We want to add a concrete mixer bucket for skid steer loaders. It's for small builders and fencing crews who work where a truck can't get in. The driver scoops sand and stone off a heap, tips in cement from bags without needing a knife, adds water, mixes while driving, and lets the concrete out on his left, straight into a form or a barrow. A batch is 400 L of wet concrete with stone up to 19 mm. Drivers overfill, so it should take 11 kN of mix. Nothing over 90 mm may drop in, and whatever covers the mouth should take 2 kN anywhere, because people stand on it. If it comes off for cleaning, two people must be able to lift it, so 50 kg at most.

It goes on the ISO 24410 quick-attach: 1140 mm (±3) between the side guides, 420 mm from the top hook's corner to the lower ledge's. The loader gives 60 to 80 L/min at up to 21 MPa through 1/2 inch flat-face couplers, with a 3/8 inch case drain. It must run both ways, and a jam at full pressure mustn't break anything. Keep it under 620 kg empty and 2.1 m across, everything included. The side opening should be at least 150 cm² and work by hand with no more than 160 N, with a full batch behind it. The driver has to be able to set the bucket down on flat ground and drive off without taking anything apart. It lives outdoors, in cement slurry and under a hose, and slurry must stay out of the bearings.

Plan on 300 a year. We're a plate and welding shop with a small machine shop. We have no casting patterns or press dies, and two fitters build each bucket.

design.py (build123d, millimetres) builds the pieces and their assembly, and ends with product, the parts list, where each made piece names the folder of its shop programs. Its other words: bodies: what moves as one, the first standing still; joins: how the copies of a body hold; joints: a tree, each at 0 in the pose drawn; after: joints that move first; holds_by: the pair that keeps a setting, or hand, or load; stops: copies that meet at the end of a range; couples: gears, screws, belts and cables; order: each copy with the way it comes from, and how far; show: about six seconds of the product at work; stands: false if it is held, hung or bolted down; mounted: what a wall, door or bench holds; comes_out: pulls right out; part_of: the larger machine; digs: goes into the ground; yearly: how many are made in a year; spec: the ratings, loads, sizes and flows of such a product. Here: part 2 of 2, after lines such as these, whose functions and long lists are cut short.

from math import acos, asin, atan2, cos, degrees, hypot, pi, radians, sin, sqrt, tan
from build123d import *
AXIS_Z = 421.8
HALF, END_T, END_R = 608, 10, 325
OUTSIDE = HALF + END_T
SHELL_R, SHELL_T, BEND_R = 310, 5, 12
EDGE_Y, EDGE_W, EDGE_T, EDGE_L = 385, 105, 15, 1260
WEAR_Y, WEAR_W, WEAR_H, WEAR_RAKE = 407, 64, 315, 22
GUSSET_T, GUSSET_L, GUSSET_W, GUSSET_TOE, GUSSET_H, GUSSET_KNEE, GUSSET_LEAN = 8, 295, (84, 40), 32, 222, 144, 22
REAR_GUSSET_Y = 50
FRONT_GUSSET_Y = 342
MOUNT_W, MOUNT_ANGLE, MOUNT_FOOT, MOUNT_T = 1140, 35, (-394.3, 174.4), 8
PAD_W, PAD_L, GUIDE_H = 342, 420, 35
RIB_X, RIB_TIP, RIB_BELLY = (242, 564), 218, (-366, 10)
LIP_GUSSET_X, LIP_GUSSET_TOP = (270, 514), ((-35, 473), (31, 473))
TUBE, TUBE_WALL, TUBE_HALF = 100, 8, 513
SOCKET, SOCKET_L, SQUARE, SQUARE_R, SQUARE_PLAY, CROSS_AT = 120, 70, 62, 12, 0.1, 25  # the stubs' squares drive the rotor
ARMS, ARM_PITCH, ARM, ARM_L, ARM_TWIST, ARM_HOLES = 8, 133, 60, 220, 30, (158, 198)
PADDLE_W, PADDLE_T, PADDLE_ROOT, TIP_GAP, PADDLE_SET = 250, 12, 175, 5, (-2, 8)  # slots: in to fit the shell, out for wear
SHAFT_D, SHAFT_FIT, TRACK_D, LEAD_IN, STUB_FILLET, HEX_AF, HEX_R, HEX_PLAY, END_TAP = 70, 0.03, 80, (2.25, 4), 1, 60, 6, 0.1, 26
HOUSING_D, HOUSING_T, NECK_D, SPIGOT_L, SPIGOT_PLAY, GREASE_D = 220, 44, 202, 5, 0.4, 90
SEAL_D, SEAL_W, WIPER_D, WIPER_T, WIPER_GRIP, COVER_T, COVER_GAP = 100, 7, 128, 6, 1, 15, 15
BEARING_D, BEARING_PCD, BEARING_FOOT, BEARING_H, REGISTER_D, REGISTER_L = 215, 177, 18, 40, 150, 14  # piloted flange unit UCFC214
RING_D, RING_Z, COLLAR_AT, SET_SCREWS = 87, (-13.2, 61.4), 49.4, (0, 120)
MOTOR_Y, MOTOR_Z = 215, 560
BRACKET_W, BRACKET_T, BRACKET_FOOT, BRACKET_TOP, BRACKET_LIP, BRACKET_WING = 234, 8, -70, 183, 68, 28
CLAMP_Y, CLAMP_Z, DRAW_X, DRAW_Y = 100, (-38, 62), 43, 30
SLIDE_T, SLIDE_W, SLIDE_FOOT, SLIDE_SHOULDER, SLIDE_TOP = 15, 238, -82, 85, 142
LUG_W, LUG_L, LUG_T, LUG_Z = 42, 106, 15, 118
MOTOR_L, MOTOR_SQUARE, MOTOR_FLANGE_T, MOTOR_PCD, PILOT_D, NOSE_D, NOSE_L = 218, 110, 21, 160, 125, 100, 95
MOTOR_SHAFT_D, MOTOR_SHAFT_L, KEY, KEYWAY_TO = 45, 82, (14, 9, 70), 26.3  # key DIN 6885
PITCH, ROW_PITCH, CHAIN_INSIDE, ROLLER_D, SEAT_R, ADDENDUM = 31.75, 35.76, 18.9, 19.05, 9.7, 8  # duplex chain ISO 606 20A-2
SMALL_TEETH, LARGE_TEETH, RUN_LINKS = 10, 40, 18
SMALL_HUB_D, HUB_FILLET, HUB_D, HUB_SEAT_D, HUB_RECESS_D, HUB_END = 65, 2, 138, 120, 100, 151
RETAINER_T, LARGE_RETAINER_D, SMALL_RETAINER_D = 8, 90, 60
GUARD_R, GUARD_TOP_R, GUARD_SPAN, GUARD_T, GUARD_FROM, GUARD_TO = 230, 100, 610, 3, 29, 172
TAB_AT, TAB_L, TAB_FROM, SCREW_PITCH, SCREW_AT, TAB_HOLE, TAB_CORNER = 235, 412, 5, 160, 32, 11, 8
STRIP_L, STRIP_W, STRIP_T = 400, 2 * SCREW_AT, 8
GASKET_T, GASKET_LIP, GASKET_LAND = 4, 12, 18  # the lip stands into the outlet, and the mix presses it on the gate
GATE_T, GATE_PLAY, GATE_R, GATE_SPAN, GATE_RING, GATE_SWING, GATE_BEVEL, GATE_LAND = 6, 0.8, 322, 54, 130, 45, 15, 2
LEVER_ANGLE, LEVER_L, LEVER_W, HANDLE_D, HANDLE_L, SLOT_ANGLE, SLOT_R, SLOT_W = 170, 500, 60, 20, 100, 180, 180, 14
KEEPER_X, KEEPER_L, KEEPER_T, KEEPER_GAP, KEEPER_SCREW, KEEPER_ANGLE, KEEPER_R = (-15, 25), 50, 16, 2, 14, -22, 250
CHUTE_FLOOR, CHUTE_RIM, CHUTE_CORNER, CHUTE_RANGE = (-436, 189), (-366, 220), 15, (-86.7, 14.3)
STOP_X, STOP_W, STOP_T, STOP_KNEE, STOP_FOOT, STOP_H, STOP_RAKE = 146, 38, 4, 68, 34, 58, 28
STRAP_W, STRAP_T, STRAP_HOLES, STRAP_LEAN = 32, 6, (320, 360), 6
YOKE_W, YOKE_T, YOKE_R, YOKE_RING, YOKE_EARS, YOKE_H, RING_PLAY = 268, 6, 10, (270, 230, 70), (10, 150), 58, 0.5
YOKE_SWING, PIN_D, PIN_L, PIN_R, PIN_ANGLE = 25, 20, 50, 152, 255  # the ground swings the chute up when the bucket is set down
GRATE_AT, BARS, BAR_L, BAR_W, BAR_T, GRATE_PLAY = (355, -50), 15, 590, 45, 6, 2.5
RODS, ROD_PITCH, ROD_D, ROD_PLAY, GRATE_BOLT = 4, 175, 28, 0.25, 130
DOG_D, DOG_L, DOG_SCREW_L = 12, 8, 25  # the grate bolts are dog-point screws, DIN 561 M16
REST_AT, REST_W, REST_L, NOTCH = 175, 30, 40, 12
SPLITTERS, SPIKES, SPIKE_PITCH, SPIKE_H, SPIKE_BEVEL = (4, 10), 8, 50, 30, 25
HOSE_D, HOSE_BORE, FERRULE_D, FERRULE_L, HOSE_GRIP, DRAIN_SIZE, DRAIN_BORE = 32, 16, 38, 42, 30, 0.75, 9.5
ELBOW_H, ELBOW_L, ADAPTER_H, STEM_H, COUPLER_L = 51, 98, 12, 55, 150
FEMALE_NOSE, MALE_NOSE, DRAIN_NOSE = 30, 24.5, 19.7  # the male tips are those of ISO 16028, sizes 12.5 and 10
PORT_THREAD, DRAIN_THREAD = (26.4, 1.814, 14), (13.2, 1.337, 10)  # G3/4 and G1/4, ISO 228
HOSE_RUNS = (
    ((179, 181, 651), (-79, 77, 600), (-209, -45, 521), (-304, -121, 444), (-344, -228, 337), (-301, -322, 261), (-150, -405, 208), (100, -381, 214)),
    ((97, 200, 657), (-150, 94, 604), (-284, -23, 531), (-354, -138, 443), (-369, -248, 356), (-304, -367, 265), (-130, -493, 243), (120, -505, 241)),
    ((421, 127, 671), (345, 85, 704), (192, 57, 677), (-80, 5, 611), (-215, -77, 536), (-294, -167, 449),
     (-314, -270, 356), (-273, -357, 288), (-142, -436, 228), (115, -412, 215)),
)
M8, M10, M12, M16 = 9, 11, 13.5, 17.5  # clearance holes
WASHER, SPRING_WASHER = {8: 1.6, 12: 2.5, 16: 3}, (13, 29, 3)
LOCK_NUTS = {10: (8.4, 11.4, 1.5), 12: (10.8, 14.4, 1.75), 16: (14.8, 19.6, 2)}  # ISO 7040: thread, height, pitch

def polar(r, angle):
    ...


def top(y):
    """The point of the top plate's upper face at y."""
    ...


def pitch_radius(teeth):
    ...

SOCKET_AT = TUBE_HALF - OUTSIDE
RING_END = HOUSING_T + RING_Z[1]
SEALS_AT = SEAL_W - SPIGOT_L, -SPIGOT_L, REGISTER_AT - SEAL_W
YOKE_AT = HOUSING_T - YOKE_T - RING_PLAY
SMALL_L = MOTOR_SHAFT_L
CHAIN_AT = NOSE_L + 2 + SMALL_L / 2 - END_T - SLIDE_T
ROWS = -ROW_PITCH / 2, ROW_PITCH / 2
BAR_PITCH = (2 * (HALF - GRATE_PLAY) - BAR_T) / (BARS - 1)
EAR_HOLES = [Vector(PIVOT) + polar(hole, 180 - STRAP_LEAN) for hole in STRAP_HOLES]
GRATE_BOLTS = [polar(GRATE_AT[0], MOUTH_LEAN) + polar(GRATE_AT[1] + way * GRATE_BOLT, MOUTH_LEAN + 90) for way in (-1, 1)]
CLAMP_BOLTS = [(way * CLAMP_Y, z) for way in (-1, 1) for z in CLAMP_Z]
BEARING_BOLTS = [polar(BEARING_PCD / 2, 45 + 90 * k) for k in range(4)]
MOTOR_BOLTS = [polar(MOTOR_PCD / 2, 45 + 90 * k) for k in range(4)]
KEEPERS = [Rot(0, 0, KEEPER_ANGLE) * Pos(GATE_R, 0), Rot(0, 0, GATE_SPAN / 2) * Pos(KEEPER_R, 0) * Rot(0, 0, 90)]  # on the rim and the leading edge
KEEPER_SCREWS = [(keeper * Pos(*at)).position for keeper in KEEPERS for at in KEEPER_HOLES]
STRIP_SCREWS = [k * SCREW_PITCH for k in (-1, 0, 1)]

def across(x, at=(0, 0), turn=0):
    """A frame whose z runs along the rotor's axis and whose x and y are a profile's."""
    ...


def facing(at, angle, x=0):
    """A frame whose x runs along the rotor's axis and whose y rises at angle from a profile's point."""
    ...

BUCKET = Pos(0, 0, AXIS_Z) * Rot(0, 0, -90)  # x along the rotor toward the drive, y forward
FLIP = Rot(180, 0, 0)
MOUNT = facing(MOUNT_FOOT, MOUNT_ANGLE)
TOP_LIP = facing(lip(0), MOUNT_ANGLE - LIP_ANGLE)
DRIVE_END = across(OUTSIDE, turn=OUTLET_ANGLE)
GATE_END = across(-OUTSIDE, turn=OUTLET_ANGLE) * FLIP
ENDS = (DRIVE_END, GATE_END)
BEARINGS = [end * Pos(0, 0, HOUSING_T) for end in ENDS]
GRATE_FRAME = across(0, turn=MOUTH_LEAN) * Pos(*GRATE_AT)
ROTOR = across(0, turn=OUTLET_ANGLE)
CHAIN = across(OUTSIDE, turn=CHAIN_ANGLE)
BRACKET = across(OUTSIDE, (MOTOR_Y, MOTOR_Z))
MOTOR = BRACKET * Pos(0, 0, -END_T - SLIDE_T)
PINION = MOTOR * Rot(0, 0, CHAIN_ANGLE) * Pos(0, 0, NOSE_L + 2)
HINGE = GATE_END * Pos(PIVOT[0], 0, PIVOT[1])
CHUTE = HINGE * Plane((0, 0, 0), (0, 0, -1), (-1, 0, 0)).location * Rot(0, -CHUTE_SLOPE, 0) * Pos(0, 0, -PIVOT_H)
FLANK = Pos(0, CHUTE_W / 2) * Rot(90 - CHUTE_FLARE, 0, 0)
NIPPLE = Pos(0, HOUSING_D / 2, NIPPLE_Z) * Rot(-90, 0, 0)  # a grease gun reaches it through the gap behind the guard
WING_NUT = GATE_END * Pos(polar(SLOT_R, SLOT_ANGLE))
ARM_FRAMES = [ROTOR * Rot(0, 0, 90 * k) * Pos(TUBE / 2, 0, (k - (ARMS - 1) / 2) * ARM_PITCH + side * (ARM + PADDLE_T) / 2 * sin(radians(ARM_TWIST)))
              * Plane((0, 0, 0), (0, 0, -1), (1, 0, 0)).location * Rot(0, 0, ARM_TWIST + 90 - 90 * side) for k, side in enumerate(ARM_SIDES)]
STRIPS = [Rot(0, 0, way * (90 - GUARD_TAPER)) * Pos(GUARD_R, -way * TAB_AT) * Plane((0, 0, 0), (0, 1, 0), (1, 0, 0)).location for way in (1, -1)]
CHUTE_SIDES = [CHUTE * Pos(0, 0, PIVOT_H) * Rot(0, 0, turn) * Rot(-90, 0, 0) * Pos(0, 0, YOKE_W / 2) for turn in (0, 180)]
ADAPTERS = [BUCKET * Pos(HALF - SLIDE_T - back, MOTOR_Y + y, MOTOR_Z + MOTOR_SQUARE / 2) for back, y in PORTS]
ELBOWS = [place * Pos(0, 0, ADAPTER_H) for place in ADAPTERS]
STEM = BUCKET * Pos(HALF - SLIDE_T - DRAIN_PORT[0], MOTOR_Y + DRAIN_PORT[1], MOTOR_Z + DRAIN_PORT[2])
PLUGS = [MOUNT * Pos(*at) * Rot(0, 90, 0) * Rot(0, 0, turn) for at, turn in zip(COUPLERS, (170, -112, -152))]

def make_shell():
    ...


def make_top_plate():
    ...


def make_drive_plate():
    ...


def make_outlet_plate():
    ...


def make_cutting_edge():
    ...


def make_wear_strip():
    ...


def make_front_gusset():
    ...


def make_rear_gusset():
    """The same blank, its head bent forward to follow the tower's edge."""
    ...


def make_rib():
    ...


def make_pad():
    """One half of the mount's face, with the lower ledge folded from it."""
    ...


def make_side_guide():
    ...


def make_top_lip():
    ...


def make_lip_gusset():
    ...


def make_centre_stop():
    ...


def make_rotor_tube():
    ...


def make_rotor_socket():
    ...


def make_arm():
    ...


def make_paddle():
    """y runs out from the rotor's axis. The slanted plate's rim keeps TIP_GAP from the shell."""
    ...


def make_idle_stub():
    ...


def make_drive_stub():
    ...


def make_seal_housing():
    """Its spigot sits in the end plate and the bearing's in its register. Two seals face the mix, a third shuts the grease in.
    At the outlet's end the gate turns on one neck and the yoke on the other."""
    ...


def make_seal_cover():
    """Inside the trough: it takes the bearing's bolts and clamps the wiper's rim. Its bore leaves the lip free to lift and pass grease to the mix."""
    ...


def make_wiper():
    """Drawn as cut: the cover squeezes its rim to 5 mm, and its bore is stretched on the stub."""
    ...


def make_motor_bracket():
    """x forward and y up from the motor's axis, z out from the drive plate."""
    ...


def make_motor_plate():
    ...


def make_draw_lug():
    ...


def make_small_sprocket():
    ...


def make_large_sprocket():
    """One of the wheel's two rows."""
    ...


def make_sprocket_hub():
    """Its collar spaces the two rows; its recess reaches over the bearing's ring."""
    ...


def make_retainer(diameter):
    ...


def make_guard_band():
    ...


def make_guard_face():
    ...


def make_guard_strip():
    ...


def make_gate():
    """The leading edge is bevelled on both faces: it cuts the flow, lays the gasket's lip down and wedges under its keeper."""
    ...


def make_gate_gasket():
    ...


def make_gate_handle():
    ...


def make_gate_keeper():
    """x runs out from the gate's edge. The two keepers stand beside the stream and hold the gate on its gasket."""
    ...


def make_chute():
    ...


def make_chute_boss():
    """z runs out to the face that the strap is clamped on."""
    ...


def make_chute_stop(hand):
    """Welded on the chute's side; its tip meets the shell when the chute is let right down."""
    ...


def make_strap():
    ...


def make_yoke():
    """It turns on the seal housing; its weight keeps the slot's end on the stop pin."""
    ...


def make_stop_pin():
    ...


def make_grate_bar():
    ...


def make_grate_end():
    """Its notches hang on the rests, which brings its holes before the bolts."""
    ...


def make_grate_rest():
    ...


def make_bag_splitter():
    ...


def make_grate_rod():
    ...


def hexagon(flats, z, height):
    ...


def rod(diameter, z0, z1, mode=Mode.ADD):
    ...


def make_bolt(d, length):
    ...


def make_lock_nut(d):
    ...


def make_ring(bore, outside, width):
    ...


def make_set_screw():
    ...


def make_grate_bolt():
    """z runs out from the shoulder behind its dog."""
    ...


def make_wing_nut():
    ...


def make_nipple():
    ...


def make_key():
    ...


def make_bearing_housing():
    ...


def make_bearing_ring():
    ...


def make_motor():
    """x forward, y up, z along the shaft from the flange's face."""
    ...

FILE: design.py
def make_motor_shaft():
    """z from the shoulder that the sprocket bears on."""
    with BuildPart() as shaft:
        rod(55, -NOSE_L - 1.9, 0)
        rod(MOTOR_SHAFT_D, 0, MOTOR_SHAFT_L - 1)
        rod(12, MOTOR_SHAFT_L - 29, MOTOR_SHAFT_L, Mode.SUBTRACT)
        add(make_key(), mode=Mode.SUBTRACT)
    return shaft.part

def make_chain():
    """One strand of the duplex chain; its pins run on through the other."""
    large = [polar(pitch_radius(LARGE_TEETH), 180 + k * 360 / LARGE_TEETH) for k in range(-12, 13)]
    small = [Vector(hypot(MOTOR_Y, MOTOR_Z), 0) + polar(pitch_radius(SMALL_TEETH), k * 360 / SMALL_TEETH) for k in range(-2, 3)]
    runs = [[a + (b - a) * (k / RUN_LINKS) for k in range(1, RUN_LINKS)] for a, b in ((large[-1], small[0]), (small[-1], large[0]))]
    pins = large + runs[0] + small + runs[1]
    links, plate = list(zip(pins, pins[1:] + pins[:1])), (ROW_PITCH - CHAIN_INSIDE) / 4
    with BuildPart() as chain:
        for layer, z in enumerate((CHAIN_INSIDE / 2, CHAIN_INSIDE / 2 + plate)):
            with BuildSketch(Plane.XY.offset(z), Plane.XY.offset(-z - plate)):
                for a, b in links[layer::2]:
                    SlotCenterPoint((a + b) / 2, b, 29 - 3 * layer)
            extrude(amount=plate)
        with Locations(*pins):
            Cylinder(ROLLER_D / 2, CHAIN_INSIDE)
    return chain.part


def ferrule(size=1.0):
    """A crimp sleeve with two clips; the hose enters at z = 0 and ends at HOSE_GRIP."""
    with BuildPart(mode=Mode.PRIVATE) as sleeve:
        rod(FERRULE_D - 3, 0, FERRULE_L)
        for z in (5, 20):
            rod(FERRULE_D, z, z + 9)
        rod(HOSE_D, 0, HOSE_GRIP, Mode.SUBTRACT)
        Hole(HOSE_BORE / 2)
    return sleeve.part.scale(size)


def make_adapter():
    d, _, length = PORT_THREAD
    with BuildPart() as adapter:
        rod(d, -length, ADAPTER_H + length)
        rod(40, 0, 3)
        hexagon(32, 0, ADAPTER_H)
        Hole(HOSE_BORE / 2)
    return adapter.part


def make_elbow():
    with BuildPart() as elbow:
        with BuildLine() as path:
            FilletPolyline((0, 0, 0), (0, 0, ELBOW_H), (FERRULE_L - ELBOW_L, 0, ELBOW_H), radius=26)
        with BuildSketch():
            Circle(HOSE_BORE / 2 + 2)
            Circle(HOSE_BORE / 2, mode=Mode.SUBTRACT)
        sweep(path=path.line)
        hexagon(32, 0, 23)
        rod(PORT_THREAD[0], 0, PORT_THREAD[2], Mode.SUBTRACT)
        rod(HOSE_BORE, 0, 23, Mode.SUBTRACT)
        add(Pos(-ELBOW_L, 0, ELBOW_H) * Rot(0, 90, 0) * ferrule())
        with Locations(*((at - ELBOW_L, 0, ELBOW_H + FERRULE_D / 2 + 2) for at in (9.5, 24.5))):  # the clips' screws
            Cylinder(4, 20, rotation=(90, 0, 0))
    return elbow.part


def make_drain_stem():
    with BuildPart() as stem:
        rod(DRAIN_THREAD[0], -DRAIN_THREAD[2], 0)
        hexagon(19, 0, STEM_H - FERRULE_L * DRAIN_SIZE)
        Hole(3.5)
        add(Pos(0, 0, STEM_H) * FLIP * ferrule(DRAIN_SIZE))
    return stem.part


def make_coupler(nose, size=1.0):
    with BuildPart() as coupler:
        rod(24, FERRULE_L, COUPLER_L)
        hexagon(27, FERRULE_L + 8, 16)
        hexagon(27, FERRULE_L + 30, 26)
        sleeve_d, sleeve_l = (38, 32) if nose == FEMALE_NOSE else (32, 14)
        rod(sleeve_d, COUPLER_L - 26 - sleeve_l, COUPLER_L - 26)
        rod(nose / size, COUPLER_L - 26, COUPLER_L)
        Hole(HOSE_BORE / 2)
        add(ferrule())
    return coupler.part.scale(size)


def make_dust_cap(nose, size=1.0):
    ring, end = FERRULE_L + 2, COUPLER_L + 5
    with BuildPart() as cap:
        with BuildLine() as tether:
            FilletPolyline((17, 0, ring + 2), (42, 0, ring + 2), (42, 0, end - 3), (12, 0, end - 3), radius=15)
        with BuildSketch(Plane(tether.line @ 0, z_dir=(1, 0, 0))):
            Circle(1.8)
        sweep(path=tether.line)
        rod(38, ring, ring + 4)
        rod(36, COUPLER_L - 26, end)
        rod(32.4, ring, ring + 4, Mode.SUBTRACT)
        rod(0.975 * nose / size, COUPLER_L - 26, COUPLER_L, Mode.SUBTRACT)
    return cap.part.scale(size)


def hose_path(k, size):
    """From its fitting on the motor to its coupler on the ledge, about the rotor's axis."""
    fitting, way = (ELBOWS[k] * Pos(-ELBOW_L, 0, ELBOW_H), Vector(-1, 0, 0)) if k < 2 else (STEM * Pos(0, 0, STEM_H), Vector(0, 0, 1))
    start, end, grip = (BUCKET.inverse() * fitting).position, (BUCKET.inverse() * PLUGS[k]).position, HOSE_GRIP * size
    with BuildLine(mode=Mode.PRIVATE) as path:
        Line(start - way * grip, start + way * 2)
        Spline(start + way * 2, *HOSE_RUNS[k], end - Vector(2, 0, 0), tangents=(way, (1, 0, 0)), tangent_scalars=(1, 1))
        Line(end - Vector(2, 0, 0), end + Vector(grip, 0, 0))
    return path.wire()


def make_hose(k, size=1.0, bore=HOSE_BORE):
    path = hose_path(k, size)
    with BuildPart() as hose:
        with BuildSketch(Plane(path @ 0, z_dir=path % 0)):
            Circle(HOSE_D * size / 2)
            Circle(bore / 2, mode=Mode.SUBTRACT)
        sweep(path=path)
    return hose.part


if __name__ == "__main__":
    rib, mount_pad, guide, lip_gusset, wear_strip = make_rib(), make_pad(), make_side_guide(), make_lip_gusset(), make_wear_strip()
    socket, arm, paddle, wheel = make_rotor_socket(), make_arm(), make_paddle(), make_large_sprocket()
    cover, wiper, keeper, rest = make_seal_cover(), make_wiper(), make_gate_keeper(), make_grate_rest()
    bar, end_bar, splitter, grate_rod = make_grate_bar(), make_grate_end(), make_bag_splitter(), make_grate_rod()
    housing, strip, boss, strap = make_seal_housing(), make_guard_strip(), make_chute_boss(), make_strap()
    bearing, bearing_ring, seal, nipple = make_bearing_housing(), make_bearing_ring(), make_ring(TRACK_D, SEAL_D, SEAL_W), make_nipple()
    adapter, elbow, set_screw, large_retainer = make_adapter(), make_elbow(), make_set_screw(), make_retainer(LARGE_RETAINER_D)
    spring_washer, grate_bolt, strand = make_ring(*SPRING_WASHER), make_grate_bolt(), make_chain()
    washer8, washer12, washer16 = make_ring(8.4, 16, WASHER[8]), make_ring(13, 24, WASHER[12]), make_ring(17, 30, WASHER[16])
    nut10, nut12, nut16 = make_lock_nut(10), make_lock_nut(12), make_lock_nut(16)
    m8x16, m10x25, m12x25, m12x30, m12x35 = make_bolt(8, 16), make_bolt(10, 25), make_bolt(12, 25), make_bolt(12, 30), make_bolt(12, 35)
    m8x25, m12x55, m16x90, m16x100, m16x150 = make_bolt(8, 25), make_bolt(12, 55), make_bolt(16, 90), make_bolt(16, 100), make_bolt(16, 150)

    def up(z):
        return Pos(0, 0, z)

    sides = (1, -1)
    stub_ends = DRIVE_END * up(HUB_END), GATE_END * up(RING_END)

    cross_bolts = [end * up(SOCKET_AT + CROSS_AT) * Rot(0, -90, 0) for end in ENDS]
    collar = Pos((SHAFT_D - SHAFT_FIT) / 2 + 12, 0, COLLAR_AT) * Rot(0, 90, 0)
    bars = [GRATE_FRAME * up((k - (BARS - 1) / 2) * BAR_PITCH - BAR_T / 2) for k in range(BARS)]

    paddle_bolts = [frame * Pos(0, 0, z) * Rot(90, 0, 0) for frame in ARM_FRAMES for z in ARM_HOLES]
    clamp_bolts = [BRACKET * Pos(*at) for at in CLAMP_BOLTS]
    draw_bolts = [BRACKET * Pos(side * DRAW_Y, 0, -DRAW_X) * Rot(-90, 0, 0) for side in sides]
    guard_screws = [CHAIN * side * Pos(x, SCREW_AT) for side in STRIPS for x in STRIP_SCREWS]
    ear_bolts = [GATE_END * Pos(at.X, side * YOKE_W / 2, at.Y) * Rot(-90 * side, 0, 0) for side in sides for at in EAR_HOLES]

    assembly = Compound(children=[
        across(0) * make_shell(),  # Shell-1
        across(0) * make_top_plate(),  # Top plate-1
        across(HALF) * make_drive_plate(),  # Drive plate-1
        across(-OUTSIDE) * make_outlet_plate(),  # Outlet plate-1
        facing((EDGE_Y, -SHELL_R - EDGE_T), 0) * make_cutting_edge(),  # Cutting edge-1
        *[across(x, (WEAR_Y, -SHELL_R)) * wear_strip for x in (OUTSIDE, -OUTSIDE - END_T)],  # Wear strip
        up(GUSSET_KNEE) * facing(top(REAR_GUSSET_Y), 90, HALF) * Rot(0, 180, 0) * make_rear_gusset(),  # Rear gusset-1
        up(GUSSET_KNEE) * facing(top(FRONT_GUSSET_Y), 90, HALF) * Rot(0, 180, 0) * make_front_gusset(),  # Front gusset-1
        *[across(side * x - MOUNT_T / 2) * rib for side in sides for x in RIB_X],  # Rib
        *[MOUNT * Pos(side * (MOUNT_W - PAD_W) / 2, 0) * mount_pad for side in sides],  # Pad
        *[across(x, MOUNT_FOOT, MOUNT_ANGLE) * guide for x in (MOUNT_W / 2, -MOUNT_W / 2 - MOUNT_T)],  # Side guide
        TOP_LIP * make_top_lip(),  # Top lip-1
        *[across(side * x - MOUNT_T / 2) * lip_gusset for side in sides for x in LIP_GUSSET_X],  # Lip gusset
        across(-MOUNT_T / 2) * make_centre_stop(),  # Centre stop-1
        BRACKET * make_motor_bracket(),  # Motor bracket-1
        *[CHAIN * side * up(-GUARD_T - STRIP_T) * strip for side in STRIPS],  # Guard strip
        *[GRATE_FRAME * Pos(NOTCH - BAR_W / 2, way * REST_AT, side * (HALF - END_T / 2)) * rest for side in sides for way in sides],  # Grate rest
        GATE_END * Pos(polar(PIN_R, PIN_ANGLE)) * make_stop_pin(),  # Stop pin-1
        GATE_END * make_gate_gasket(),  # Gate gasket-1
        *[GATE_END * place * keeper for place in KEEPERS],  # Gate keeper
        *[GATE_END * Pos(at) * up(KEEPER_T) * m8x25 for at in KEEPER_SCREWS],  # Keeper screw, thread lock
        ROTOR * make_rotor_tube(),  # Rotor tube-1
        *[end * up(SOCKET_AT) * socket for end in ENDS],  # Rotor socket
        *[frame * arm for frame in ARM_FRAMES],  # Arm
        *[frame * Pos(0, -ARM / 2, -TUBE / 2) * Rot(90, 0, 0) * paddle for frame in ARM_FRAMES],  # Paddle
        *[place * up(ARM / 2 + PADDLE_T) * washer16 for place in paddle_bolts],  # Paddle washer
        *[place * up(ARM / 2 + PADDLE_T + WASHER[16]) * m16x100 for place in paddle_bolts],  # Paddle bolt
        *[place * FLIP * up(ARM / 2) * nut16 for place in paddle_bolts],  # Paddle nut
        DRIVE_END * make_drive_stub(),  # Drive stub-1
        GATE_END * make_idle_stub(),  # Idle stub-1
        *[place * up(SOCKET / 2) * m16x150 for place in cross_bolts],  # Cross bolt
        *[place * FLIP * up(SOCKET / 2) * nut16 for place in cross_bolts],  # Cross nut
        *[end * up(-END_T - COVER_T) * cover for end in ENDS],  # Seal cover
        *[end * up(-SPIGOT_L - WIPER_T) * wiper for end in ENDS],  # Wiper
        *[end * housing for end in ENDS],  # Seal housing
        *[end * up(z) * seal for end in ENDS for z in SEALS_AT],  # Shaft seal
        *[end * NIPPLE * nipple for end in ENDS],  # Grease nipple
        *[place * bearing for place in BEARINGS],  # Bearing
        *[place * bearing_ring for place in BEARINGS],  # Bearing ring
        *[place * Rot(0, 0, turn) * collar * set_screw for place in BEARINGS for turn in SET_SCREWS],  # Set screw
        *[place * Pos(at) * up(BEARING_FOOT) * washer16 for place in BEARINGS for at in BEARING_BOLTS],  # Bearing washer
        *[place * Pos(at) * up(BEARING_FOOT + WASHER[16]) * m16x90 for place in BEARINGS for at in BEARING_BOLTS],  # Bearing bolt, thread lock
        MOTOR * make_motor_plate(),  # Motor plate-1
        MOTOR * Pos(0, LUG_Z) * Rot(-90, 0, 0) * make_draw_lug(),  # Draw lug-1
        *[place * up(-END_T - SLIDE_T - WASHER[12]) * FLIP * m12x55 for place in clamp_bolts],  # Clamp bolt
        *[place * up(z) * washer12 for z in (-END_T - SLIDE_T - WASHER[12], BRACKET_T) for place in clamp_bolts],  # Clamp washer
        *[place * up(BRACKET_T + WASHER[12]) * nut12 for place in clamp_bolts],  # Clamp nut
        *[place * up(LUG_Z) * FLIP * m16x90 for place in draw_bolts],  # Draw bolt
        *[place * up(BRACKET_TOP) * nut16 for place in draw_bolts],  # Draw nut
        MOTOR * make_motor(),  # Motor-1
        PINION * make_motor_shaft(),  # Motor shaft-1
        *[MOTOR * Pos(at) * up(-MOTOR_FLANGE_T) * FLIP * m12x35 for at in MOTOR_BOLTS],  # Motor bolt, thread lock
        PINION * make_key(),  # Key-1
        PINION * make_small_sprocket(),  # Small sprocket-1
        PINION * up(SMALL_L) * make_retainer(SMALL_RETAINER_D),  # Small retainer-1
        DRIVE_END * make_sprocket_hub(),  # Sprocket hub-1
        *[CHAIN * up(CHAIN_AT + z) * wheel for z in ROWS],  # Large sprocket
        *[place * large_retainer for place in stub_ends],  # Large retainer
        *[place * up(RETAINER_T) * m12x30 for place in (PINION * up(SMALL_L), *stub_ends)],  # End bolt, thread lock
        CHAIN * up(CHAIN_AT + ROWS[0]) * strand,  # Chain-1
        CHAIN * up(CHAIN_AT + ROWS[1]) * strand,  # Chain outer strand-1
        CHAIN * make_guard_band(),  # Guard band-1
        CHAIN * up(GUARD_TO) * make_guard_face(),  # Guard face-1
        *[place * washer8 for place in guard_screws],  # Guard washer
        *[place * up(WASHER[8]) * m8x16 for place in guard_screws],  # Guard screw, thread lock
        GATE_END * up(GASKET_T) * make_gate(),  # Gate-1
        GATE_END * Pos(polar(LEVER_L, LEVER_ANGLE)) * up(GASKET_T + GATE_T) * make_gate_handle(),  # Gate handle-1
        WING_NUT * up(-END_T) * FLIP * make_bolt(12, 40),  # Gate bolt-1
        WING_NUT * make_ring(M12, 44, GASKET_T),  # Gate spacer-1
        WING_NUT * up(GASKET_T + GATE_T) * washer12,  # Gate washer-1
        WING_NUT * up(GASKET_T + GATE_T + WASHER[12]) * make_wing_nut(),  # Wing nut-1
        GATE_END * up(YOKE_AT) * make_yoke(),  # Yoke-1
        *[HINGE * Pos(0, y, 0) * Rot(90, 0, 0) * Rot(0, 0, 180 - STRAP_LEAN) * strap for y in (YOKE_W / 2 + STRAP_T, -YOKE_W / 2)],  # Strap
        *[place * up(STRAP_T) * m10x25 for place in ear_bolts],  # Strap bolt
        *[place * FLIP * up(YOKE_T) * nut10 for place in ear_bolts],  # Strap nut
        CHUTE * make_chute(),  # Chute-1
        *[place * boss for place in CHUTE_SIDES],  # Chute boss
        CHUTE * FLANK * Pos(STOP_X, STOP_KNEE, -STOP_T) * make_chute_stop(1),  # Rear chute stop-1
        CHUTE * Rot(0, 0, 180) * FLANK * Pos(-STOP_X, STOP_KNEE, -STOP_T) * make_chute_stop(-1),  # Front chute stop-1
        *[place * up(STRAP_T) * spring_washer for place in CHUTE_SIDES],  # Spring washer
        *[place * up(STRAP_T + SPRING_WASHER[2]) * m12x25 for place in CHUTE_SIDES],  # Pivot bolt, thread lock
        *[place * bar for k, place in enumerate(bars) if 0 < k < BARS - 1 and k not in SPLITTERS],  # Grate bar
        *[bars[k] * splitter for k in SPLITTERS],  # Bag splitter
        *[bars[k] * end_bar for k in (-1, 0)],  # Grate end
        *[GRATE_FRAME * Pos(-ROD_PLAY, (k - (RODS - 1) / 2) * ROD_PITCH) * grate_rod for k in range(RODS)],  # Grate rod
        *[across(side * (HALF - GRATE_PLAY), at) * Rot(90 - 90 * side, 0, 0) * grate_bolt for side in sides for at in GRATE_BOLTS],  # Grate bolt
        *[place * adapter for place in ADAPTERS],  # Adapter
        *[place * elbow for place in ELBOWS],  # Elbow
        STEM * make_drain_stem(),  # Drain stem-1
        BUCKET * make_hose(0),  # Feed hose-1
        BUCKET * make_hose(1),  # Return hose-1
        BUCKET * make_hose(2, DRAIN_SIZE, DRAIN_BORE),  # Drain hose-1
        PLUGS[0] * make_coupler(FEMALE_NOSE),  # Female coupler-1
        PLUGS[1] * make_coupler(MALE_NOSE),  # Male coupler-1
        PLUGS[2] * make_coupler(DRAIN_NOSE, DRAIN_SIZE),  # Drain coupler-1
        PLUGS[0] * make_dust_cap(FEMALE_NOSE),  # Female cap-1
        PLUGS[1] * make_dust_cap(MALE_NOSE),  # Male cap-1
        PLUGS[2] * make_dust_cap(DRAIN_NOSE, DRAIN_SIZE),  # Drain cap-1
    ])


def copies(name, count, lot=0):
    """The names of count copies; lot 1 is the next count."""
    return [f"{name}-{lot * count + k + 1}" for k in range(count)]


def group(name, first, *steps):
    return {"group": name, "steps": [{"put": [first]}, *steps]}


def put(names, frame=BUCKET, way=(0, 0, 1), travel=120):
    """A step of assembly; way is given in the frame."""
    return {"put": names.split("|") if isinstance(names, str) else names, "from": direction(frame, way), "travel": travel}


def direction(frame, way):
    return point((frame * Pos(*way)).position - frame.position)


def point(vector):
    return [round(v, 4) for v in vector]


GREY, ORANGE, ZINC = "#414e5c paint", "#ff7c36 paint", "zinc steel"
S235, S355, ALLOY, WEAR = "mild steel S235", "structural steel S355", "alloy steel 42CrMo4", "wear steel 450 HB"
TEMPERED = ALLOY + ", quenched and tempered"  # for the pinion and its key, which a jam loads to 390 MPa
MADE = {
    (S355, GREY): ["Shell", "Top plate", "Drive plate", "Outlet plate", "Rear gusset", "Front gusset", "Rib", "Pad", "Side guide", "Top lip",
                   "Lip gusset", "Centre stop", "Motor bracket", "Motor plate", "Draw lug", "Gate", "Yoke", "Stop pin",
                   "Grate bar", "Grate end", "Grate rod", "Grate rest", "Bag splitter"],
    (S235, GREY): ["Guard strip", "Gate handle"],
    (WEAR, GREY): ["Cutting edge", "Wear strip"],
    (S355, ORANGE): ["Rotor tube", "Rotor socket", "Arm", "Strap"],
    (WEAR, ORANGE): ["Paddle"],
    (S235, ORANGE): ["Guard band", "Guard face", "Chute", "Chute boss", "Rear chute stop", "Front chute stop"],
    (ALLOY, ZINC): ["Drive stub", "Idle stub"],
    (S355, ZINC): ["Gate keeper", "Seal cover", "Seal housing", "Small retainer", "Large retainer"],
    (TEMPERED, "blackened steel"): ["Small sprocket"],
    (ALLOY, "blackened steel"): ["Sprocket hub"],
    (WEAR, "blackened steel"): ["Large sprocket"],
    ("rubber CR", "black rubber"): ["Gate gasket", "Wiper"],
}
STANDARD = {  # class 8.8
    "ISO4017 M8x16": ["Guard screw, thread lock"],
    "ISO4017 M8x25": ["Keeper screw, thread lock"],
    "ISO4017 M10x25": ["Strap bolt"],
    "ISO4017 M12x25": ["Pivot bolt, thread lock"],  # 15 N m: the chute stays set when full, and a hand moves it
    "ISO4017 M12x30": ["End bolt, thread lock"],  # 30 N m
    "ISO4017 M12x35": ["Motor bolt, thread lock"],
    "ISO4017 M16x90": ["Bearing bolt, thread lock", "Draw bolt"],  # the draw bolts lift the motor and back up its clamp; they aren't torqued
    "ISO4017 M16x100": ["Paddle bolt"],
    "ISO4017 M16x150": ["Cross bolt"],
    "ISO7089 M8": ["Guard washer"], "ISO7089 M12": ["Clamp washer", "Gate washer"], "ISO7089 M16": ["Bearing washer", "Paddle washer"],
    "DIN315 M12": ["Wing nut"],
}


def thread(male, d, pitch, start, end):
    return {"male": male, "d": d, "pitch": pitch, "from": point(Vector(start)), "to": point(Vector(end))}


def port(male, size, frame=Location(), way=-1):
    return thread(male, *size[:2], frame.position, (frame * Pos(0, 0, way * size[2])).position)


def bought(name, finish=ZINC, material="steel", **more):
    return {"bought": name, "finish": finish, "material": material, **more}


def lock_nut(d, grade=8):
    height, _, pitch = LOCK_NUTS[d]
    return bought(f"nylon-insert lock nut ISO 7040 M{d}, class {grade}", threads=[thread(False, d, pitch, (0, 0, 0), (0, 0, height))])


MOTOR_NAME = "orbital hydraulic motor 520 cm3, 21 MPa, 80 L/min, wheel flange, 45 mm keyed shaft"
BEARING_NAME = "piloted flange bearing unit UCFC214, 70 mm bore"
ON_MOTOR = MOTOR.inverse()
BOUGHT = {
    "Motor": bought(MOTOR_NAME, "black paint", "cast iron",
                    threads=[*(port(False, PORT_THREAD, ON_MOTOR * place) for place in ADAPTERS), port(False, DRAIN_THREAD, ON_MOTOR * STEM)]),
    "Motor shaft": bought(MOTOR_NAME, "steel", threads=[thread(False, 12, 1.75, (0, 0, MOTOR_SHAFT_L - 1), (0, 0, MOTOR_SHAFT_L - 29))]),
    "Bearing": bought(BEARING_NAME, "dark grey paint", "cast iron"),

    "Bearing ring": bought(BEARING_NAME, "steel", threads=[
        thread(False, 12, 1.5, *(polar(d / 2, turn) + Vector(0, 0, COLLAR_AT) for d in (RING_D, SHAFT_D))) for turn in SET_SCREWS]),
    "Set screw": bought("cup point set screw ISO 4029 M12x1.5x12 with locking patch", threads=[thread(True, 12, 1.5, (0, 0, 0), (0, 0, -12))]),

    "Strap nut": lock_nut(10), "Clamp nut": lock_nut(12, 10), **dict.fromkeys(("Paddle nut", "Cross nut", "Draw nut"), lock_nut(16)),
    "Clamp bolt": bought("hexagon bolt ISO 4017 M12x55, class 10.9", threads=[thread(True, 12, 1.75, (0, 0, 0), (0, 0, -55))]),  # 120 N m, on bare faces
    "Shaft seal": bought("radial shaft seal 80x100x7 NBR, DIN 3760", "black rubber", "rubber NBR"),
    "Grease nipple": bought("extended grease nipple M8x1, 44 mm long, head to DIN 71412", threads=[thread(True, 8, 1, (0, 0, 0), (0, 0, -6))]),
    "Spring washer": bought("conical spring washer DIN 6796 M12", material="spring steel"),
    "Grate bolt": bought("hexagon set screw with dog point DIN 561 M16x25, with locking patch",  # 15 N m: the dogs pin the grate, the shoulders clamp it
                         threads=[thread(True, 16, 2, (0, 0, DOG_SCREW_L - DOG_L), (0, 0, 0))]),
    "Key": bought("parallel key DIN 6885 A 14x9x70, 42CrMo4 quenched and tempered", "steel", TEMPERED),
    **dict.fromkeys(("Chain", "Chain outer strand"), bought("duplex roller chain ISO 606 20A-2, 64 links, 174 kN", "blackened steel")),  # one chain
    "Gate bolt": bought("ISO4017 M12x40", "stainless steel", "stainless steel 304"),  # its head is welded all round, which seals the hole
    "Gate spacer": bought("large washer ISO 7094 M12, 13.5x44x4"),
    "Adapter": bought("hydraulic adapter G3/4 with bonded seal, 25 MPa",
                      threads=[port(True, PORT_THREAD), port(True, PORT_THREAD, Pos(0, 0, ADAPTER_H), 1)]),
    "Elbow": bought("hose elbow 90 deg G3/4 with swivel nut and ferrule, 25 MPa", threads=[port(False, PORT_THREAD, way=1)]),
    "Drain stem": bought("swivel hose stem G1/4 with ferrule", threads=[port(True, DRAIN_THREAD)]),
    "Feed hose": bought("hydraulic hose EN 853 2SN DN16 in fabric sleeve, 25 MPa", "black rubber", "rubber CR"),
    "Return hose": bought("hydraulic hose EN 853 2SN DN16 in fabric sleeve, 25 MPa", "black rubber", "rubber CR"),
    "Drain hose": bought("hydraulic hose SAE 100R17 DN10 in fabric sleeve, 21 MPa, bend radius 65 mm", "black rubber", "rubber CR"),
    "Female coupler": bought("flat-face coupler ISO 16028 1/2 in, female, with hose tail, 25 MPa"),
    "Male coupler": bought("flat-face coupler ISO 16028 1/2 in, male, with hose tail, 25 MPa"),
    "Drain coupler": bought("flat-face coupler ISO 16028 3/8 in, male, with hose tail, 25 MPa"),
    "Female cap": bought("tethered dust cap for 1/2 in female coupler", "#e23a48 plastic", "TPE"),
    "Male cap": bought("tethered dust cap for 1/2 in male coupler", "#e23a48 plastic", "TPE"),
    "Drain cap": bought("tethered dust cap for 3/8 in coupler", "#e23a48 plastic", "TPE"),
}
LINES = [("Elbow-1", "Feed hose-1", "Female coupler-1", "Female cap-1"), ("Drain stem-1", "Drain hose-1", "Drain coupler-1", "Drain cap-1"),
         ("Elbow-2", "Return hose-1", "Male coupler-1", "Male cap-1")]
STRANDS = ["Chain-1", "Chain outer strand-1"]
GRATE = ["Grate end-2", *copies("Grate bar", 3), "Bag splitter-1", *copies("Grate bar", 8)[3:],
         "Bag splitter-2", *copies("Grate bar", 11)[8:], "Grate end-1"]
WELDS = {  # MIG fillets with legs of the thinner wall, 11 mm round the arms, 6 on the draw lug; the beads aren't drawn
    "Shell-1": ["Top plate-1", "Drive plate-1", "Outlet plate-1", "Cutting edge-1", *copies("Rib", 4)],
    "Top plate-1": ["Drive plate-1", "Outlet plate-1", "Rear gusset-1", "Front gusset-1", "Top lip-1", "Centre stop-1",
                    *copies("Rib", 4), *copies("Lip gusset", 4)],
    "Drive plate-1": ["Cutting edge-1", "Wear strip-1", "Rear gusset-1", "Front gusset-1", "Motor bracket-1", *copies("Guard strip", 2),
                      *copies("Grate rest", 2)],
    "Outlet plate-1": ["Cutting edge-1", "Wear strip-2", "Gate bolt-1", "Stop pin-1", *copies("Grate rest", 2, 1)],
    "Pad-1": ["Rib-1", "Rib-2", "Top lip-1", "Side guide-1"], "Pad-2": ["Rib-3", "Rib-4", "Top lip-1", "Side guide-2"],
    "Top lip-1": [*copies("Side guide", 2), *copies("Lip gusset", 4), "Centre stop-1"],
    "Rotor tube-1": [*copies("Rotor socket", 2), *copies("Arm", ARMS)],
    "Motor plate-1": ["Draw lug-1"], "Sprocket hub-1": copies("Large sprocket", 2), "Guard band-1": ["Guard face-1"], "Gate-1": ["Gate handle-1"],
    "Chute-1": [*copies("Chute boss", 2), "Rear chute stop-1", "Front chute stop-1"],
    **{rod_name: GRATE for rod_name in copies("Grate rod", RODS)},
}
RIGHT, LEFT, FORWARD, BACK, DOWN = (1, 0, 0), (-1, 0, 0), (0, 1, 0), (0, -1, 0), (0, 0, -1)
ROTOR_AXIS, OUTWARD = direction(BUCKET, RIGHT), direction(BUCKET, LEFT)


def paddle_steps(k, frame):
    return [put(f"Paddle-{k + 1}", frame, BACK, 20), put(copies("Paddle washer", 2, k), frame, BACK, 20),
            put(copies("Paddle bolt", 2, k), frame, BACK, 105), put(copies("Paddle nut", 2, k), frame, FORWARD, 30)]


def bearing_steps(k, stub_name, *behind):
    """Stub, seals and bearing at one end, all from outside."""
    end, n, (*wet, dry) = ENDS[k], k + 1, copies("Shaft seal", 3, k)
    return [
        put(stub_name, end, travel=140), put(f"Cross bolt-{n}", end, LEFT, 155),
        {"put": [f"Cross nut-{n}"], "path": [direction(ROTOR, (35, 0, 0)), direction(ROTOR, (0, 110, 0)), direction(BUCKET, (0, 700, 0))]},
        put(f"Wiper-{n}", end, travel=170),
        group(f"seals {n}", f"Seal housing-{n}", *(put(seal, end, DOWN, 40) for seal in wet), put(dry, end), put(f"Grease nipple-{n}", end, FORWARD, 20)),
        put(f"@seals {n}", end, travel=170), *behind,
        put(f"Bearing-{n}|Bearing ring-{n}", end, travel=140), put(copies("Bearing washer", 4, k), end), put(copies("Bearing bolt, thread lock", 4, k), end),
        *(put(screw, end, polar(1, turn), 20) for screw, turn in zip(copies("Set screw", 2, k), SET_SCREWS)),
    ]


def strap_steps(k, out, inward):
    return [put(f"Strap-{k + 1}", GATE_END, out, 40), put(copies("Strap bolt", 2, k), GATE_END, out, 40), put(copies("Strap nut", 2, k), GATE_END, inward, 22)]


def hose_steps(fitting, hose, coupler, dust_cap):
    ends = put(fitting, way=DOWN if "stem" in fitting else RIGHT, travel=32), put(coupler, way=RIGHT, travel=32)
    return [group(hose, hose, *ends, put(dust_cap, way=RIGHT)), put("@" + hose, travel=600)]


ORDER = [
    # The welded body
    {"put": ["Shell-1"]}, put("Top plate-1", MOUNT), put("Drive plate-1", DRIVE_END), put("Outlet plate-1", GATE_END),
    put("Cutting edge-1", way=FORWARD), put("Wear strip-1", DRIVE_END), put("Wear strip-2", GATE_END), put("Gate bolt-1", GATE_END, DOWN, 45),
    put("Stop pin-1", GATE_END), put(copies("Grate rest", 4), way=FORWARD),
    put("Motor bracket-1"), put(copies("Guard strip", 2), DRIVE_END), put("Rear gusset-1|Front gusset-1"),
    put(copies("Rib", 4), way=BACK), put("Centre stop-1", MOUNT), put(copies("Pad", 2), MOUNT),
    put(copies("Side guide", 2)), put("Top lip-1", TOP_LIP), put(copies("Lip gusset", 4)),
    # Rotor, gate and bearings
    group("rotor", "Rotor tube-1", *map(put, copies("Rotor socket", 2), ENDS), *map(put, copies("Arm", ARMS), ARM_FRAMES),
          *(step for k, frame in enumerate(ARM_FRAMES) for step in paddle_steps(k, frame))),
    put("Seal cover-1", DRIVE_END, DOWN), put("Seal cover-2", GATE_END, DOWN), put("@rotor", way=FORWARD, travel=800),
    put("Gate gasket-1|Gate spacer-1", GATE_END), group("gate", "Gate-1", put("Gate handle-1", GATE_END)), put("@gate", GATE_END),
    put(copies("Gate keeper", 2), GATE_END), put(copies("Keeper screw, thread lock", 4), GATE_END),
    *bearing_steps(0, "Drive stub-1"), *bearing_steps(1, "Idle stub-1", put("Yoke-1", GATE_END)),
    put("Large retainer-2", GATE_END), put("End bolt, thread lock-3", GATE_END), put("Gate washer-1", GATE_END), put("Wing nut-1", GATE_END),
    # Drive
    group("motor plate", "Motor plate-1", put("Draw lug-1", way=LEFT)), put("@motor plate", way=LEFT),
    put(copies("Clamp washer", 4), way=LEFT), put(copies("Clamp bolt", 4), way=LEFT),
    put(copies("Clamp washer", 4, 1), way=RIGHT), put(copies("Clamp nut", 4), way=RIGHT),
    put(copies("Draw bolt", 2), way=DOWN, travel=95), put(copies("Draw nut", 2)), put("Motor-1|Motor shaft-1", way=LEFT, travel=190),
    *({"put": [name], "path": [direction(MOTOR, way) for way in ((0, 0, -37), at / 2, (0, 0, -320))]}
      for name, at in zip(copies("Motor bolt, thread lock", 4), MOTOR_BOLTS)),
    put("Key-1", PINION, RIGHT, 20), put("Small sprocket-1", way=RIGHT), put("Small retainer-1", way=RIGHT),
    group("chain wheel", "Sprocket hub-1", put("Large sprocket-1", way=LEFT), put("Large sprocket-2", way=RIGHT)),
    put("@chain wheel", way=RIGHT), put("Large retainer-1", way=RIGHT),
    put(copies("End bolt, thread lock", 2), way=RIGHT),
    {"put": STRANDS, "in_place": "wound"},  # laid round both wheels and closed by its connecting link
    # Grate and guard
    group("grate", "Grate rod-1", *(put(names, way=RIGHT, travel=1250) for names in (*GRATE, copies("Grate rod", RODS)[1:]))),
    put("@grate", GRATE_FRAME, RIGHT, 200),
    *(put(copies("Grate bolt", 2, k), end, travel=40) for k, end in enumerate(ENDS)),
    group("guard", "Guard band-1", put("Guard face-1", way=RIGHT)), put("@guard", way=RIGHT, travel=180),
    *(put(copies(name, 3, k), CHAIN * side, travel=20) for k, side in enumerate(STRIPS) for name in ("Guard washer", "Guard screw, thread lock")),
    # Chute and hoses
    *strap_steps(0, FORWARD, BACK), *strap_steps(1, BACK, FORWARD),
    group("chute", "Chute-1", *map(put, copies("Chute boss", 2), CHUTE_SIDES), *map(put, ("Rear chute stop-1", "Front chute stop-1"), CHUTE_SIDES)),
    put("@chute", GATE_END, RIGHT), *map(put, copies("Spring washer", 2), CHUTE_SIDES), *map(put, copies("Pivot bolt, thread lock", 2), CHUTE_SIDES),
    put(copies("Adapter", 2)), *(step for line in LINES for step in hose_steps(*line)),
]

product = {
    "name": "Skid steer concrete mixer bucket",
    "yearly": 300,
    "part_of": "skid steer loader",
    "stands": False,
    "mounted": ["Pad-1", "Pad-2"],  # the loader also hooks under the top lip and pins the ledges
    "digs": ["Cutting edge-1"],
    "pieces": {
        **{name: {"folder": name.lower().replace(" ", "_"), "material": material, "finish": finish}
           for (material, finish), names in MADE.items() for name in names},
        **{name: {"bought": size, "finish": ZINC} for size, names in STANDARD.items() for name in names},
        **BOUGHT,
    },
    "bodies": {
        "frame": [],
        "rotor": ["Rotor tube-1", *copies("Rotor socket", 2), *copies("Arm", ARMS), *copies("Paddle", ARMS),
                  *copies("Paddle washer", 2 * ARMS), *copies("Paddle bolt", 2 * ARMS), *copies("Paddle nut", 2 * ARMS), "Drive stub-1", "Idle stub-1",
                  *copies("Cross bolt", 2), *copies("Cross nut", 2), *copies("Bearing ring", 2), *copies("Set screw", 4), "Sprocket hub-1",
                  *copies("Large sprocket", 2), *copies("Large retainer", 2), "End bolt, thread lock-2", "End bolt, thread lock-3"],
        "pinion": ["Motor shaft-1", "Key-1", "Small sprocket-1", "Small retainer-1", "End bolt, thread lock-1"],
        "gate": ["Gate-1", "Gate handle-1"],
        "wing nut": ["Wing nut-1"],
        "hanger": ["Yoke-1", *copies("Strap", 2), *copies("Strap bolt", 4), *copies("Strap nut", 4)],
        "chute": ["Chute-1", *copies("Chute boss", 2), "Rear chute stop-1", "Front chute stop-1",
                  *copies("Pivot bolt, thread lock", 2), *copies("Spring washer", 2)],
    },
    "joins": [
        *([a, b, "weld"] for a, others in WELDS.items() for b in others),
        *([f"Shaft seal-{k + 1}", f"Seal housing-{k // 3 + 1}", "press"] for k in range(6)),
        ["Gate gasket-1", "Outlet plate-1", "glue"],  # cold-vulcanised on bare steel, as chute linings are
        *([hose, end, "crimp"] for fitting, hose, coupler, _ in LINES for end in (fitting, coupler)),
        *([dust_cap, coupler, "press"] for *_, coupler, dust_cap in LINES),  # the caps push on and pull off by hand
    ],
    "joints": [
        {"name": "motor", "type": "hinge", "on": "frame", "moves": "pinion", "at": point(PINION.position), "axis": ROTOR_AXIS},
        {"name": "rotor", "type": "hinge", "on": "frame", "moves": "rotor", "at": [0, 0, AXIS_Z], "axis": ROTOR_AXIS},
        {"name": "gate clamp", "type": "screw", "on": "frame", "moves": "wing nut", "at": point(WING_NUT.position), "axis": OUTWARD,
         "pitch": 1.75, "range": [0, 3620], "comes_out": True},
        {"name": "gate", "type": "hinge", "on": "frame", "moves": "gate", "at": point(GATE_END.position), "axis": ROTOR_AXIS,
         "range": [0, GATE_SWING], "after": {"gate clamp": 180}, "holds_by": ["Gate washer-1", "Gate-1"]},
        {"name": "hanger", "type": "hinge", "on": "frame", "moves": "hanger", "at": point((GATE_END * Pos(0, 0, YOKE_AT)).position), "axis": OUTWARD,
         "range": [0, YOKE_SWING]},
        {"name": "chute", "type": "hinge", "on": "hanger", "moves": "chute", "at": point(HINGE.position), "axis": direction(HINGE, FORWARD),
         "range": list(CHUTE_RANGE), "holds_by": ["Chute boss-1", "Strap-2"]},
    ],
    "stops": [
        *({"joint": "gate", "at": at, "between": ["Gate-1", "Gate bolt-1"]} for at in (0, GATE_SWING)),
        *({"joint": "hanger", "at": at, "between": ["Yoke-1", "Stop pin-1"]} for at in (0, YOKE_SWING)),
        {"joint": "chute", "at": CHUTE_RANGE[0], "between": ["Chute-1", "Strap nut-1"]},
        {"joint": "chute", "at": CHUTE_RANGE[1], "between": ["Rear chute stop-1", "Shell-1"]},
    ],
    "couples": [{"follows": "rotor", "drive": "motor", "between": [row, "Small sprocket-1"], "belt": strand}
                for row, strand in zip(copies("Large sprocket", 2), STRANDS)],
    "spec": {
        "use": "vehicle, outdoor, wet", "grams": 505000, "size": [None, 1854, 1245],
        "loads": [{"joint": "rotor", "newton_metres": 5700}, {"on": "Shell-1", "newtons": 11000, "way": [0, 0, -1]},
                  {"on": "Grate bar-6", "newtons": 2000, "way": direction(BUCKET, BACK)}],
        "flows": [{"of": "oil", "bar": 210, "bore": 12, "in": point(PLUGS[0].position), "out": point(PLUGS[1].position)}],  # either way
        "work": [{"drive": "motor", "by": "fluid", "out": "rotor", "travel": 360 * SMALL_TEETH / LARGE_TEETH, "newtons": 5000000, "rated": 1420000}],
    },
    "order": ORDER,
    "show": [
        {"move": {"motor": 1440}, "seconds": 2.5, "steady": True},
        {"move": {"gate clamp": 180, "chute": 10}, "seconds": 0.6},
        {"move": {"gate": GATE_SWING}, "seconds": 0.9},
        {"move": {"gate clamp": 0}, "seconds": 0.3},
        {"move": {"motor": 0}, "seconds": 2.5, "steady": True},  # reversed, the paddles feed the outlet
    ],
}
